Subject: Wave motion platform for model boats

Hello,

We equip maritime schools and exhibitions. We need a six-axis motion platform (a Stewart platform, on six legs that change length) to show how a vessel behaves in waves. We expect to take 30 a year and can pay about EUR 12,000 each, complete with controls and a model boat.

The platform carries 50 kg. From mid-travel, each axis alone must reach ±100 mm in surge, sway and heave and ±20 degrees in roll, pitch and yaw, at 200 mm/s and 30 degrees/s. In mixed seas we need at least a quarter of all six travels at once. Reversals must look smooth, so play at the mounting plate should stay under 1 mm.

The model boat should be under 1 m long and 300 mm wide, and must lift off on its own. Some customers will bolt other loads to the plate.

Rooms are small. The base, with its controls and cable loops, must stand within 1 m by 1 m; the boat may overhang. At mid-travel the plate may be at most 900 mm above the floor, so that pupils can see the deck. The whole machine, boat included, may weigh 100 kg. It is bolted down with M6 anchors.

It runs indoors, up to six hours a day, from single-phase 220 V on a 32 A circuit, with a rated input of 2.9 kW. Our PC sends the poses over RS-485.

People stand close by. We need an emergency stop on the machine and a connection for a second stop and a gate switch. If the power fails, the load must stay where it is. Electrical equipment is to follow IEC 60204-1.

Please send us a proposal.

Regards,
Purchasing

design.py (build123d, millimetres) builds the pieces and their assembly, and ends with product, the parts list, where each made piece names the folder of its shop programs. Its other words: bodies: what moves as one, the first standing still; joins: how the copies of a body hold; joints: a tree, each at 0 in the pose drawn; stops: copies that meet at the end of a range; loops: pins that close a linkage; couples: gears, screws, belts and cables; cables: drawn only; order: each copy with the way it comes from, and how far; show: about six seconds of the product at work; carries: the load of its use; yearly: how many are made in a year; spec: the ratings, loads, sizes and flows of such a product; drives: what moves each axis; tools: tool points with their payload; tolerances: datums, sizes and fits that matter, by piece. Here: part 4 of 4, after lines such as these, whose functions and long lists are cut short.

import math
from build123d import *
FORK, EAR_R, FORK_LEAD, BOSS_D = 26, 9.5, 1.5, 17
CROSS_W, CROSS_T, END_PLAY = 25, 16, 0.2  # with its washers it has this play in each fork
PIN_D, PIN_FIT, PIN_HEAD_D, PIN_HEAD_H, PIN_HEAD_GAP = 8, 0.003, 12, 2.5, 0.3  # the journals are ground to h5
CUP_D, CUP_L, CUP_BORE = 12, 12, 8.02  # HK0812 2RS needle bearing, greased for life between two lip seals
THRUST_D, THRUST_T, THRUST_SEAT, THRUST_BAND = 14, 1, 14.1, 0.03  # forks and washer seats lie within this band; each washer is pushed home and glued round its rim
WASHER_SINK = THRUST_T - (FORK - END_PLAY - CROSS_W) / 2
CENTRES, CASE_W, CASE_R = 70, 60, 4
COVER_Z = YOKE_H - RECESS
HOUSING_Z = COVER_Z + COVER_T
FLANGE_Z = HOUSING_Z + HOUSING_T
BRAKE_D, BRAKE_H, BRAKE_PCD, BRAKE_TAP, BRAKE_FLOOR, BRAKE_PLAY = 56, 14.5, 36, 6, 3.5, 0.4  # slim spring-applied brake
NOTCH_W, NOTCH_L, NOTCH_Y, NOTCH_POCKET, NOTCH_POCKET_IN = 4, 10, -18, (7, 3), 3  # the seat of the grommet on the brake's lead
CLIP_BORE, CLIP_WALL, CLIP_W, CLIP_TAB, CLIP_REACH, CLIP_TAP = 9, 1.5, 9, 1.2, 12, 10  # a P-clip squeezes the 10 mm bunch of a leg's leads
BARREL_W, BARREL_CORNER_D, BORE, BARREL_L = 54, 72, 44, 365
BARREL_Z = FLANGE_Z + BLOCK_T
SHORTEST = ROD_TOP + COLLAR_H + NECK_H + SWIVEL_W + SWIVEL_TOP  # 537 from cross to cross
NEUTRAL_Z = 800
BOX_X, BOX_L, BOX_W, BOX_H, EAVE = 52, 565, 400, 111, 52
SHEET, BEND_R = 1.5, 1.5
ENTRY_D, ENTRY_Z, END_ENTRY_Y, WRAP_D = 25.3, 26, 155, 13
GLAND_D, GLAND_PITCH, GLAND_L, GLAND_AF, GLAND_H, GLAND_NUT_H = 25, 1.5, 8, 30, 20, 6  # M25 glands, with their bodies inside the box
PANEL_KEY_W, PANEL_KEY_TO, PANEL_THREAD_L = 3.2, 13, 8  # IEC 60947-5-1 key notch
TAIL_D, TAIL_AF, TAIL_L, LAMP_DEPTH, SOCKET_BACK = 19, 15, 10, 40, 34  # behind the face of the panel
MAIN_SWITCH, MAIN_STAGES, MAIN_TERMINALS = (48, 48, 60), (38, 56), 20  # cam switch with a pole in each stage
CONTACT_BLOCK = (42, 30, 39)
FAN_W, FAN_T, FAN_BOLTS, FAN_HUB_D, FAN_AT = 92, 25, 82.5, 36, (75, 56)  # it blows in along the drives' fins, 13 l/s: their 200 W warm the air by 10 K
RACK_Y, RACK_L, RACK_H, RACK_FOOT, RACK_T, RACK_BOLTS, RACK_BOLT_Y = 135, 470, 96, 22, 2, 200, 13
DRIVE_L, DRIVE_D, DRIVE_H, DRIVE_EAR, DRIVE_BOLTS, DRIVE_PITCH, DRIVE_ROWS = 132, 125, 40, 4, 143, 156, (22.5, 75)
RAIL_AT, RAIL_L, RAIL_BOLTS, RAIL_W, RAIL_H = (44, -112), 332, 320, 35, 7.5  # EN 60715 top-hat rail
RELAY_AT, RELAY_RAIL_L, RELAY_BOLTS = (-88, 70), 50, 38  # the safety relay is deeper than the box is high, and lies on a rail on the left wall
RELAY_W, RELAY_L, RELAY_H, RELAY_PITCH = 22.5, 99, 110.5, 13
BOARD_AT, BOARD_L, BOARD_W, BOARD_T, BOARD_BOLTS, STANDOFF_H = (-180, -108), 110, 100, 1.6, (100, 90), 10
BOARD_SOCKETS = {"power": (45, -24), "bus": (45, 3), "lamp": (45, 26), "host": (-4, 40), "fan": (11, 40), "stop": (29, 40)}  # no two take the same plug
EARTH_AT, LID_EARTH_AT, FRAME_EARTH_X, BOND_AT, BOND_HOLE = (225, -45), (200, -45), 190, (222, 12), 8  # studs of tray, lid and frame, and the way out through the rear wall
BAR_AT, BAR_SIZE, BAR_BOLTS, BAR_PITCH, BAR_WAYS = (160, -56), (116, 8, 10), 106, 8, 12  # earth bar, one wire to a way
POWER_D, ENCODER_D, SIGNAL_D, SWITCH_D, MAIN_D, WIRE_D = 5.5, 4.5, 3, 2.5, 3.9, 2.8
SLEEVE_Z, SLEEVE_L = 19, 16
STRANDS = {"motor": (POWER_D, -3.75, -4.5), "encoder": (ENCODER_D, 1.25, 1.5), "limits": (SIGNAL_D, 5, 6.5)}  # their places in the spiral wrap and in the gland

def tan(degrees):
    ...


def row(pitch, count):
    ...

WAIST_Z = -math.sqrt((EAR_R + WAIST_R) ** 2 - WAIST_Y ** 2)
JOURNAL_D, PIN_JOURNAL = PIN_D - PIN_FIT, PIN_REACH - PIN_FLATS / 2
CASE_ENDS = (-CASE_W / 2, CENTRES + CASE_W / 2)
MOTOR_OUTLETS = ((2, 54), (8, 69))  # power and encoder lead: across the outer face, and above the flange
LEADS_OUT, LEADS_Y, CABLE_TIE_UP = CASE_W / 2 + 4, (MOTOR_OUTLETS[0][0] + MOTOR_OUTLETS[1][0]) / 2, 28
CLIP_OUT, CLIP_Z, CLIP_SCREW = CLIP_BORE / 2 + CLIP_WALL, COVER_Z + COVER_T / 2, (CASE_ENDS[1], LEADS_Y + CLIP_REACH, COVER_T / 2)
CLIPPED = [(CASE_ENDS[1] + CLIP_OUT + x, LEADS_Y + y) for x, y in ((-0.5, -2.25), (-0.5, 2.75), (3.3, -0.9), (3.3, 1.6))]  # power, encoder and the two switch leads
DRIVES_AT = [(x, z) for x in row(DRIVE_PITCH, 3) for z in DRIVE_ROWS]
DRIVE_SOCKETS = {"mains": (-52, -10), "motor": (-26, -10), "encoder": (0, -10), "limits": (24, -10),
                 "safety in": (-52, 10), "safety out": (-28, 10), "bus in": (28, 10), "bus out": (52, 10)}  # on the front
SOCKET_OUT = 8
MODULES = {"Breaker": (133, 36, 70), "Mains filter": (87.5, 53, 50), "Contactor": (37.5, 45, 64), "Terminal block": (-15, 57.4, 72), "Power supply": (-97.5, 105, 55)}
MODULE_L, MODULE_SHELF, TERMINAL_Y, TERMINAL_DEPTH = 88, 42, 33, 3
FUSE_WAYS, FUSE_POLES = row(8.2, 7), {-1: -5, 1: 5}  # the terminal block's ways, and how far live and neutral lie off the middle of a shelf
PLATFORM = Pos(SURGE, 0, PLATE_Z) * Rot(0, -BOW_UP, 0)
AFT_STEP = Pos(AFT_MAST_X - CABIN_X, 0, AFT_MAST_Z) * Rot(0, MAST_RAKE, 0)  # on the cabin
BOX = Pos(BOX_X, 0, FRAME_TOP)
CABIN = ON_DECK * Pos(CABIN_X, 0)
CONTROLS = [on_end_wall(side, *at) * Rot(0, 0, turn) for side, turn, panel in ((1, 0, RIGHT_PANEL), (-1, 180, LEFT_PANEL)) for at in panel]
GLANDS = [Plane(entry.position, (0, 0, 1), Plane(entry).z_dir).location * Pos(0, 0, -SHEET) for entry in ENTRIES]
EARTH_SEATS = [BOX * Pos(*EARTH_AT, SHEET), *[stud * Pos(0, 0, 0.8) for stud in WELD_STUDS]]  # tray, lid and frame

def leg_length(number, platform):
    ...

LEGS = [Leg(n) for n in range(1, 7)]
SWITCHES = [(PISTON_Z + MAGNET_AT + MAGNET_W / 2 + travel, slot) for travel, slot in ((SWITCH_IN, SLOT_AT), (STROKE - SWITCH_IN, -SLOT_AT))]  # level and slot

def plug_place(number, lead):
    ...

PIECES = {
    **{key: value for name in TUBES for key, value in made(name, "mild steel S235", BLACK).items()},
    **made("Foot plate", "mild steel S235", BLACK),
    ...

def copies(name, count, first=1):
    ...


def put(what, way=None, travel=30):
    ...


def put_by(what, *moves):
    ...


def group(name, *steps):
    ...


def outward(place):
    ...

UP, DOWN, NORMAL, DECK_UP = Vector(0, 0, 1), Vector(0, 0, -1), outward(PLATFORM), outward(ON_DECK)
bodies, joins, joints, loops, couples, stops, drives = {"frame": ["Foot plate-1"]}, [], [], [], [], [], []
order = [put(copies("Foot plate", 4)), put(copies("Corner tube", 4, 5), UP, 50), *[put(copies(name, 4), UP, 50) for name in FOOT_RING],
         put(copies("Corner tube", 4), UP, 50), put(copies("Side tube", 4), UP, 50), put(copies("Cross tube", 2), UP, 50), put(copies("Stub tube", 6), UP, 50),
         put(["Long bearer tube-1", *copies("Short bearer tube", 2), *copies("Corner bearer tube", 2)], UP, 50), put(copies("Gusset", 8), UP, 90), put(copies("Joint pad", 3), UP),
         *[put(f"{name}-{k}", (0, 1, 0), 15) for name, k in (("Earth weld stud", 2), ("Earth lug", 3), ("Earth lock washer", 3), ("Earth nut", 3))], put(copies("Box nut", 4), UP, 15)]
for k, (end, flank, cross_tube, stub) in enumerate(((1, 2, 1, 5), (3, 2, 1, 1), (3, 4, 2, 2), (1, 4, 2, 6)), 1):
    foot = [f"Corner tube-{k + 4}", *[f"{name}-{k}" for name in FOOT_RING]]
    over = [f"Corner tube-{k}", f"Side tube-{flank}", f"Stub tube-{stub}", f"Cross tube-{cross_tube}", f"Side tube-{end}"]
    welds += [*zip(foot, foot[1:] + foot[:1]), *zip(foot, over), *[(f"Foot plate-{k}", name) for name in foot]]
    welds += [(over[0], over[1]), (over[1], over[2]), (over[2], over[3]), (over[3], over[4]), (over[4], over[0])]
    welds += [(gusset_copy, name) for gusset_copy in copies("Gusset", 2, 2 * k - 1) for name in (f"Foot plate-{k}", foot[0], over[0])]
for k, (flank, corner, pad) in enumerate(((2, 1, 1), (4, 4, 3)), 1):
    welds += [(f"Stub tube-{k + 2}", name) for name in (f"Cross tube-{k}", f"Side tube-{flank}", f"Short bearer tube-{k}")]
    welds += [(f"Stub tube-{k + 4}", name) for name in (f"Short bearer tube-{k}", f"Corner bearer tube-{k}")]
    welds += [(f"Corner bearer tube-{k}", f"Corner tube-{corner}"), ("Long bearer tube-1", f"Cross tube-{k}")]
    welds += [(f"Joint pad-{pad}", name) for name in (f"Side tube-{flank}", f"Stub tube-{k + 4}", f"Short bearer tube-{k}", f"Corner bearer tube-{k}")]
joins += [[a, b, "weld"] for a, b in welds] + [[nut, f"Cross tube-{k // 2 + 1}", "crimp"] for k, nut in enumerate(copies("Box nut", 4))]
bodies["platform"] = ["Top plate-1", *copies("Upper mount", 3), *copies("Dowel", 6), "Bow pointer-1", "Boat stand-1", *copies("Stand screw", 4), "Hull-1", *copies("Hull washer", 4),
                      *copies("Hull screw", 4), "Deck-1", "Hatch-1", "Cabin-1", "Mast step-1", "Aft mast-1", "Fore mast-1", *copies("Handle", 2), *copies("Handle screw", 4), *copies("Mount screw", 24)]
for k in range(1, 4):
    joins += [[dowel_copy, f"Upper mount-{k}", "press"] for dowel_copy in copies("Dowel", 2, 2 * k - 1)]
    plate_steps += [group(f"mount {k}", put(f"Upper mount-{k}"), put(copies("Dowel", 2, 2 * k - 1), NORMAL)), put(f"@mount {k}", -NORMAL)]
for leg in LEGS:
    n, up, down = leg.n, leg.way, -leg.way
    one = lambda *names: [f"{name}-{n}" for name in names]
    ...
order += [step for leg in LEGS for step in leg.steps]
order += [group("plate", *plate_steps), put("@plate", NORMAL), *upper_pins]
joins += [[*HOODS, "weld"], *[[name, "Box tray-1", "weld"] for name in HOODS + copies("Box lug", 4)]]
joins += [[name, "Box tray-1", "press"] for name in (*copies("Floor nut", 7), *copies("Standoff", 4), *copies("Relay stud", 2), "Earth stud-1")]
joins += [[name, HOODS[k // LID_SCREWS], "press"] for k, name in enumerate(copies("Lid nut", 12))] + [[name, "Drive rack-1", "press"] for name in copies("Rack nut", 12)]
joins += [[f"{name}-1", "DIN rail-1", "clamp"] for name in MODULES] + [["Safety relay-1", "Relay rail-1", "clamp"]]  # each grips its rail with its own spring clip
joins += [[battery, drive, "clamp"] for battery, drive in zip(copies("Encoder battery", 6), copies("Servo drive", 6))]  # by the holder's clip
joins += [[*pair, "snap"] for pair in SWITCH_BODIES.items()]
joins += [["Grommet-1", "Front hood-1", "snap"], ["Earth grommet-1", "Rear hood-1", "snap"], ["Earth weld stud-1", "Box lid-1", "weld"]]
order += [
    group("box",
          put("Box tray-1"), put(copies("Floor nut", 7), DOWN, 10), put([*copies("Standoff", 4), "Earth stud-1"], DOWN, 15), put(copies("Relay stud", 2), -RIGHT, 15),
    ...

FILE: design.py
# The handles carry the boat alone; the machine is lifted by its frame
# The boat is bonded, and screwed to its stand before the deck goes on; the hatch lies on silicone, which is cut to reach those screws
joins += [[a, b, "glue"] for a, b in (("Deck-1", "Hull-1"), ("Hatch-1", "Deck-1"), ("Cabin-1", "Deck-1"), ("Mast step-1", "Deck-1"), ("Aft mast-1", "Cabin-1"), ("Fore mast-1", "Mast step-1"))]
MAST_UP = outward(CABIN * AFT_STEP)
order += [
    group("boat",
          put("Boat stand-1"), put("Hull-1", NORMAL), put(copies("Hull washer", 4), NORMAL, 200), put(copies("Hull screw", 4), NORMAL, 200),
          group("deck", put("Deck-1"), put("Mast step-1", -DECK_UP), put(copies("Handle", 2), DECK_UP), put(copies("Handle screw", 4), -DECK_UP)), put("@deck", DECK_UP),
          put(["Hatch-1", "Cabin-1"], DECK_UP), put(["Aft mast-1", "Fore mast-1"], MAST_UP)),
    put("@boat", NORMAL), put_by(copies("Stand screw", 4), -40 * NORMAL, -600 * Plane(PLATFORM).x_dir)]


# ---------------------------------------------------------------- cables

def laid(d, *corners):
    """Places and headings along straight runs in the box, with a bend of three diameters and a little at each corner."""
    corners = [(BOX * Pos(corner)).position for corner in corners]
    ways = [(b - a).normalized() for a, b in zip(corners, corners[1:])]
    marks = [(corners[0], ways[0])]
    for corner, before, after in zip(corners[1:], ways, ways[1:]):
        back = 3.3 * d * tan(before.get_angle(after) / 2)
        marks += [(corner - before * back, before), (corner + after * back, after)] if back > 0.5 else []
    return [("frame", *mark) for mark in (*marks, (corners[-1], ways[-1]))]


def slung(first, places, last):
    """A free loop from one mark to another, through those places."""
    row_of = [first[1], *map(Vector, places), last[1]]
    return [first, *[("frame", at, ((at - a).normalized() + (b - at).normalized()).normalized()) for a, at, b in zip(row_of, row_of[1:], row_of[2:])], last]


def cable(d, marks, finish="black rubber"):
    return {"d": d, "finish": finish, "through": [list(mark) for mark in marks]}


def terminal(name, shelf, k):
    """A module's terminal on its front (-1) or rear (1) shelf; k is -1, 0 or 1 from the left."""
    x, width, _ = MODULES[name]
    return Vector(RAIL_AT[0] + x + k * width / 3, RAIL_AT[1] + shelf * TERMINAL_Y, SHEET + RAIL_H + MODULE_SHELF - TERMINAL_DEPTH)


def over(at, z, y=None):
    return Vector(at.X, at.Y if y is None else y, z)


def fuse_way(way, shelf, pole):
    """A terminal of the terminal block: way 0 feeds the power supply, the others a drive each; pole is -1 for live, 1 for neutral."""
    return terminal("Terminal block", shelf, 0) + (FUSE_WAYS[way], shelf * FUSE_POLES[pole], 0)


def relay_terminal(k):
    return Vector(SHEET + RAIL_H + RELAY_H - TERMINAL_DEPTH - BOX_L / 2, RELAY_AT[0] + row(RELAY_PITCH, 7)[k], RELAY_AT[1])


def earth_way(k):
    return Vector(BAR_AT[0] + row(BAR_PITCH, BAR_WAYS)[k], BAR_AT[1], SHEET + BAR_SIZE[2] / 2)


def drive_socket(k, name, aside=0):
    (x, z), (along, up) = DRIVES_AT[k], DRIVE_SOCKETS[name]
    return Vector(x + along + aside, RACK_Y - DRIVE_D - SOCKET_OUT, SHEET + z + up)


def board_socket(name):
    """The mouth of a socket on the board: a pluggable terminal for power, else a keyed header."""
    x, y = BOARD_SOCKETS[name]
    return Vector(BOARD_AT[0] + x, BOARD_AT[1] + y, STANDOFF_H + BOARD_T + (10 if name == "power" else 5.5))


def control_back(k, depth, y=0, z=0):
    """A terminal of a panel device, so far behind the face of the panel."""
    return (BOX.inverse() * CONTROLS[k] * Pos(0, 0, -depth)).position + (0, y, z)


def ahead(at, y):
    return Vector(at.X, y, at.Z)


# Each leg's harness: its entry and its drive, the loop that it hangs in outside the frame, and its corners in the box
HARNESS = {
    1: (3, 4, [(280, 400, 88), (312, 370, 84), (316, 310, 107)], [(250, -34, 26)]),
    2: (2, 5, [(143, 438, 81), (92, 420, 78), (50, 345, 108)], [(-30, 160, 26), (241, 160, 26), (241, -26, 26), (205, -26, 26)]),
    3: (5, 1, [(-464, 82, 84), (-440, 136, 91), (-386, 158, 103)], [(-242, 155, 26), (-242, -26, 26)]),
    4: (4, 0, [(-466, -106, 98), (-443, -160, 95), (-402, -192, 95), (-347, -194, 96), (-292, -172, 103)], [(-242, -155, 26), (-242, -36, 26)]),
    5: (0, 2, [(154, -423, 69), (119, -409, 62), (94, -388, 83), (92, -335, 126), (66, -275, 124)], [(-12, -160, 26), (-114, -164, 32), (-114, -46, 32)]),
    6: (1, 3, [(335, -365, 52), (357, -335, 43), (361, -293, 68), (309, -272, 109), (250, -250, 110)], [(180, -160, 26), (20, -168, 50), (-114, -168, 50), (-114, -46, 50)])}

cables = []
for leg in LEGS:
    entry, drive, loop, corners = HARNESS[leg.n]
    body, down, gland = f"cylinder {leg.n}", -leg.way, GLANDS[entry]
    plugs = [plug_place(leg.n, k) for k in range(3)]
    below = (plugs[0].position + plugs[1].position) / 2 - 16 * outward(plugs[0])
    insert = (BOX.inverse() * gland * Pos(0, 0, -GLAND_H / 2)).position
    wrap = slung((body, below, -outward(plugs[0])), loop, ("frame", (gland * Pos(0, 0, GLAND_L)).position, -outward(gland)))[1:] + [("frame", gland.position, -outward(gland))]
    cables.append(cable(WRAP_D, wrap))
    across, sides = UP, []
    for _, _, way in wrap[::-1]:
        across = (across - way * across.dot(way)).normalized()
        sides.insert(0, across)
    into = lambda k, aside=0: (body, (plugs[k] * Pos(0, aside, 20)).position, -outward(plugs[k]))
    on_leg = lambda z, x, y, way=(0, 0, -1): (body, leg.at(z, x, y).position, (leg.at(way[2], *way[:2]).position - leg.foot).normalized())
    clamped = lambda k, end=CLIP_Z - CLIP_W / 2: [on_leg(z, *CLIPPED[k]) for z in (CLIP_Z + CLIP_W / 2, end)]
    for k, (socket_name, (d, offset, up)) in enumerate(STRANDS.items()):
        end = drive_socket(drive, socket_name)
        in_box = [*[Vector(corner) + up * UP for corner in (insert, *corners)], ahead(end, corners[-1][1]), end]
        start = (body, (plugs[k] * Pos(0, 0, -14)).position, -outward(plugs[k]))
        cables.append(cable(d, [start, *[(on, at + offset * side, way) for (on, at, way), side in zip(wrap[:-1], sides)], *laid(d, *in_box)]))
    for k, (d, (y, z), end) in enumerate(zip((POWER_D, ENCODER_D), MOTOR_OUTLETS, (SLEEVE_Z, COVER_Z))):
        cables.append(cable(d, [*[on_leg(FLANGE_Z + level, CENTRES + LEADS_OUT, y) for level in (z - 4, CABLE_TIE_UP)], *clamped(k, end), into(k)]))
    # the brake's lead is held by its grommet, and joins the motor's at the power plug
    notch, rim = HOUSING_Z - NOTCH_W / 2, CENTRES + math.sqrt(BRAKE_D ** 2 / 4 - NOTCH_Y ** 2)
    cables.append(cable(SWITCH_D, [*[on_leg(notch, x, NOTCH_Y, (1, 0, 0)) for x in (rim, CASE_ENDS[1])], on_leg(notch - 13, CASE_ENDS[1] + 12, NOTCH_Y + 3, (0, 0.3, -1)), into(0, 4)]))
    for k, ((level, slot), aside) in enumerate(zip(SWITCHES, (-1.5, 1.5)), 2):
        flank = -CASE_W / 2 - 3.5 - aside
        cables.append(cable(SWITCH_D, [*[on_leg(z, slot, 2 - BARREL_W / 2) for z in (level - 11, BARREL_Z + 50)], on_leg(BARREL_Z + 25, slot, flank),
                                       on_leg(BARREL_Z, CENTRES - CASE_W / 2, flank, (1, 0, -0.3)), on_leg(FLANGE_Z + 6, CASE_ENDS[1] - 6, flank, (1, 0, -0.5)),
                                       on_leg(FLANGE_Z - 10 + aside, CLIPPED[k][0] + aside, -16, (0, 1, -0.8)), *clamped(k), into(2, aside)]))


def wire(d, finish, *corners):
    cables.append(cable(d, laid(d, *corners), finish))


def jumper(d, finish, a, b, z):
    wire(d, finish, a, over(a, z), over(b, z), b)


BROWN, BLUE, GREEN, RED, GREY = "brown plastic", "blue plastic", "green plastic", "red plastic", "grey plastic"
BLOCK_BACK, BEHIND = PANEL_THREAD_L + CONTACT_BLOCK[2], Vector(-14, 0, 0)  # the back of a contact block; where a wire turns behind its device
for finish, k, stage in zip((BROWN, BLUE), (-1, 1), MAIN_STAGES):
    inlet, breaker = control_back(4, SOCKET_BACK, 4 * k, 3), terminal("Breaker", 1, k)
    switch_out, switch_in = (control_back(0, stage, y, MAIN_SWITCH[0] / 2 - TERMINAL_DEPTH) for y in row(MAIN_TERMINALS, 2))
    wire(MAIN_D, finish, inlet, inlet + BEHIND, over(inlet + BEHIND, 99 + 2.5 * k), (247 - 2.5 * k, 60, 99 + 2.5 * k), (247 - 2.5 * k, -80, 98), over(switch_in, 98), switch_in)
    wire(MAIN_D, finish, switch_out, over(switch_out, 101 - 3 * k), (190 + 12 * k, switch_out.Y, 101 - 3 * k), over(breaker, 92), breaker)
    jumper(MAIN_D, finish, terminal("Breaker", -1, k), terminal("Mains filter", -1, k), 68 + 3 * k)
    jumper(MAIN_D, finish, terminal("Mains filter", 1, k), terminal("Contactor", 1, k), 68 + 3 * k)
    jumper(MAIN_D, finish, terminal("Contactor", -1, k), fuse_way(3, -1, k), 68 + 3 * k)
    jumper(MAIN_D, finish, terminal("Mains filter", 1, k), fuse_way(0, 1, k), 90 + 3 * k)
    jumper(WIRE_D, finish, fuse_way(0, -1, k), terminal("Power supply", -1, k), 68 + 3 * k)
    for drive in range(len(DRIVES_AT)):  # each drive has its own fuse and wires
        start, end, level, lane = fuse_way(drive + 1, 1, k), drive_socket(drive, "mains", 4.5 * k), 94 - 3 * k, -36 + 3 * drive
        wire(WIRE_D, finish, start, over(start, level), over(start, level, lane), over(end, level, lane), ahead(end, -14), end)

# Earth: each wire has a way of its own on the bar
for drive in range(len(DRIVES_AT)):
    start, end, lane = earth_way(drive), drive_socket(drive, "mains"), -42 + 3 * drive
    wire(WIRE_D, GREEN, start, ahead(start, lane), over(end, start.Z, lane), ahead(end, -12), end)
start, end = earth_way(6), terminal("Mains filter", 1, 0)
wire(MAIN_D, GREEN, start, ahead(start, -36), over(start, 72, -36), over(end, 72), end)
tray, lid, frame = ((BOX.inverse() * seat * Pos(x, 0, 2)).position for seat, x in zip(EARTH_SEATS, (-4, 4, 4)))
start = earth_way(7)
wire(MAIN_D, GREEN, start, ahead(start, -32), over(start, 45, -32), (205, -32, 45), (232, -32, 70), (232, lid.Y, lid.Z - 1), lid)
start = earth_way(8)
wire(MAIN_D, GREEN, start, ahead(start, -36), (206, -36, start.Z), tray)
start = earth_way(9)
wire(MAIN_D, GREEN, start, ahead(start, -26), (241, -22, 8), (241, 166, 8), (BOND_AT[0], 184, BOND_AT[1]), (BOND_AT[0], 218, BOND_AT[1]), (BOND_AT[0], 210, frame.Z), frame)
start, end = earth_way(10), control_back(4, SOCKET_BACK, 0, -5)
wire(MAIN_D, GREEN, start, ahead(start, -32), (228, -10, 8), (228, 70, 8), (228, end.Y, end.Z), end)

# CANopen from the board, and the safety cable from the relay, run from drive to drive
CHAIN = (0, 2, 4, 5, 3, 1)
start, end = board_socket("bus"), drive_socket(CHAIN[0], "bus in")
wire(ENCODER_D, GREY, start, over(start, 44), over(start, 44, -60), ahead(end, -28), end)
start, end = relay_terminal(6), drive_socket(CHAIN[0], "safety in")
wire(POWER_D, GREY, start, start + (30, 0, 0), (start.X + 30, -36, end.Z), ahead(end, -22), end)
for d, name, lane in ((ENCODER_D, "bus", -17), (POWER_D, "safety", -22)):
    for a, b in zip(CHAIN, CHAIN[1:]):
        start, end = drive_socket(a, f"{name} out"), drive_socket(b, f"{name} in")
        wire(d, GREY, start, ahead(start, lane), ahead(end, lane), end)
for finish, k, way in ((RED, -1, 4), ("black plastic", 1, 5)):  # 24 V and 0 V
    start, end = terminal("Power supply", 1, k), relay_terminal(way)
    wire(2, finish, start, over(start, end.Z + k), end + (40, 0, 0), end)
    jumper(2, finish, start, board_socket("power") + (0, 2.5 * k, 0), 80 + 2 * k)
start, end = relay_terminal(3), board_socket("stop")
wire(SIGNAL_D, GREY, start, (end.X, start.Y, start.Z), over(end, 42), end)
start, end = relay_terminal(2), terminal("Contactor", -1, 0)  # coil and mirror contact
wire(ENCODER_D, GREY, start, start + (20, 0, 0), over(start, 101) + (20, 0, 0), (end.X, start.Y, 101), over(end, 92), end)
# The stop loop, two cores all round: relay, stop button, remote socket, relay. Start: the relay to the button, and to the remote socket.
start, end = relay_terminal(0) + (0, 0, 4), control_back(1, BLOCK_BACK)
wire(SIGNAL_D, GREY, start, start + (14, 0, 0), over(start, 106) + (14, 0, 0), (100, start.Y, 106), (150, end.Y, 106), over(end + BEHIND, 106), end + BEHIND, end)
start, end = relay_terminal(1) + (0, 0, 4), control_back(2, BLOCK_BACK, -8)
wire(SIGNAL_D, GREY, start, start + (14, 0, 0), over(start, 106) + (14, 0, 0), (90, start.Y, 106), (150, end.Y, 106), over(end + BEHIND, 106), end + BEHIND, end)
start, end = control_back(2, BLOCK_BACK, 2), control_back(6, SOCKET_BACK, 2, 5)
wire(SIGNAL_D, GREY, start, start + BEHIND, over(start + BEHIND, 102), (-180, end.Y, 102), end - BEHIND, end)
for way, y, z in ((0, 2, -1), (1, -4, 3)):
    start, end = control_back(6, SOCKET_BACK, y, z), relay_terminal(way) - (0, 0, 4)
    turn = start - BEHIND + (y, 0, 0)
    wire(SIGNAL_D, GREY, start, turn, ahead(turn, end.Y + 5), over(end, start.Z, end.Y + 5) + (24, 0, 0), end + (24, 0, 0), end)
start, end = control_back(3, LAMP_DEPTH), board_socket("lamp")
wire(SIGNAL_D, GREY, start, start + BEHIND, over(start + BEHIND, 106), over(start + BEHIND, 106, 2), over(end, 106, 2), over(end, 106), end)
start, end = control_back(5, SOCKET_BACK), board_socket("host")
wire(SIGNAL_D, GREY, start, start - BEHIND, ahead(start - BEHIND, -40), over(end, 46), end)
start, end = Vector(SHEET + FAN_T - BOX_L / 2, FAN_AT[0] - FAN_W / 2 + 1, FAN_AT[1]), board_socket("fan")
for finish, aside in ((RED, Vector(-1.25, 0, 1)), ("black plastic", Vector(1.25, 0, -1))):
    wire(1.5, finish, start + (0, 0, aside.Z), start + (12, 0, 0) + aside, Vector(start.X + 14, -34, 38) + aside, over(end, 38) + aside, end + (aside.X, 0, 0))


def pose(surge=0, sway=0, heave=0, roll=0, pitch=0, yaw=0, seconds=0.9):
    platform = Pos(surge, sway, NEUTRAL_Z + heave) * Rot(roll, pitch, yaw)
    return {"move": {f"stroke {leg.n}": round(leg_length(leg.n, platform) - SHORTEST - leg.out, 1) for leg in LEGS}, "seconds": seconds}


product = {
    "name": "Six-axis Stewart motion platform",
    "yearly": 30,
    "pieces": PIECES,
    "bodies": bodies,
    "joins": joins,
    "joints": joints,
    "loops": loops,
    "couples": couples,
    "stops": stops,
    "drives": drives,
    # the bore guides the piston and centres both ends; it is honed from each end, where a cylinder maker would draw it to size
    "tolerances": {"Barrel": {"general": "ISO 2768-mK", "features": [{"at": [0, BORE / 2, BARREL_L / 2], "size": "H11"}]},
                   **{pin: {"features": [{"at": [0, JOURNAL_D / 2, -CUP_L / 2], "size": [-PIN_FIT, PIN_FIT], "ra": 0.2}]} for pin in ("Cross pin", "Trunnion pin")},
                   **{yoke: {"features": [{"at": [x, 0, WAIST_Z], "place": THRUST_BAND} for x in row(FORK, 2)]} for yoke in ("Joint yoke", "Rod yoke")},
                   "Cross": {"features": [{"at": [*at, THRUST_D / 2 - 1], "place": THRUST_BAND} for x in row(CROSS_W - 2 * WASHER_SINK, 2) for at in ((x, 0), (0, x))]}},
    "tools": [{"on": "Top plate-1", "at": PLATFORM.position, "payload_kg": 50}],
    "carries": [{"on": ["Top plate-1"], "newtons": 490}],
    # Rails. 220 V, 25 A, in 4 mm2: mains plug, main switch, breaker, filter, contactor, terminal block. At rated thrust and speed each drive takes 3.6 A (400 W at 85%, power
    #   factor 0.6; it gives its motor 2.8 A, 10 A at peak) through its own T 8 A fuse and 1.5 mm2: 22.4 A with the power supply, which has the seventh fuse, ahead of the contactor.
    #   All six at peak for a second take 65 A, half of what trips the breaker at once. Earth: mains plug to the bar; from there one wire each to tray, lid, frame, filter and drives.
    #   A sinking leg feeds its drive; what the drive's capacitors can't take goes into its built-in braking resistor, on the heat sink in the fan's stream.
    # 24 V, 6.25 A, from the power supply, 3.7 A in use: the board with fan and lamp (it makes its own 3.3 V), the safety relay, and by the safety cable the drives' logic and
    #   encoders, which stay live in a stop. With the mains off, each drive's battery keeps its encoder's count.
    # 24 V safe, from the safety relay's four contacts: contactor coil; safe torque off A; safe torque off B; the drives' brake outputs (1.8 A).
    # The relay stays in only while both channels of the stop loop, the board's watchdog contact and the alarm contacts of all six drives (in the safety cable) are closed.
    #   Each channel runs through the stop button and then out by the remote socket, to the operator's stop and the switch of the fence's gate; unplugged, nothing starts.
    # Start: on 24 V alone the alarm and watchdog contacts close; either start button sets the relay, through the contactor's mirror contact; the drives get mains and torque,
    #   report ready over CANopen, and only then are enabled and lift their brakes.
    # Each motor and its brake: leads, power plug and harness to its drive's motor socket. Each encoder: lead, plug and harness to its encoder socket.
    # The two limit switches of each leg: leads, switch plug and harness to its drive's overtravel inputs. Outside homing the drive stops within 2 mm and opens its alarm contact,
    #   so that all six stop; once reset, it only backs off. CANopen: board to drive to drive. Fan, fault lamp and host (RS-485): the board.
    # Each harness flexes between two grips: the clamp and the brake's grommet on the leg, and the gland in the box, which holds each cable bare of the wrap.
    "cables": cables,
    "order": order,
    "show": [pose(surge=-50, pitch=20, seconds=1.2), pose(sway=100, roll=-15), pose(sway=-50, roll=20), pose(heave=-100), pose(heave=100, seconds=1.2),
             pose(surge=100, yaw=20), pose(yaw=-20, roll=5), {"move": {f"stroke {leg.n}": 0 for leg in LEGS}, "seconds": 0.9}],
    "spec": {"grams": 90000, "volts": 220, "watts": 2900},
}
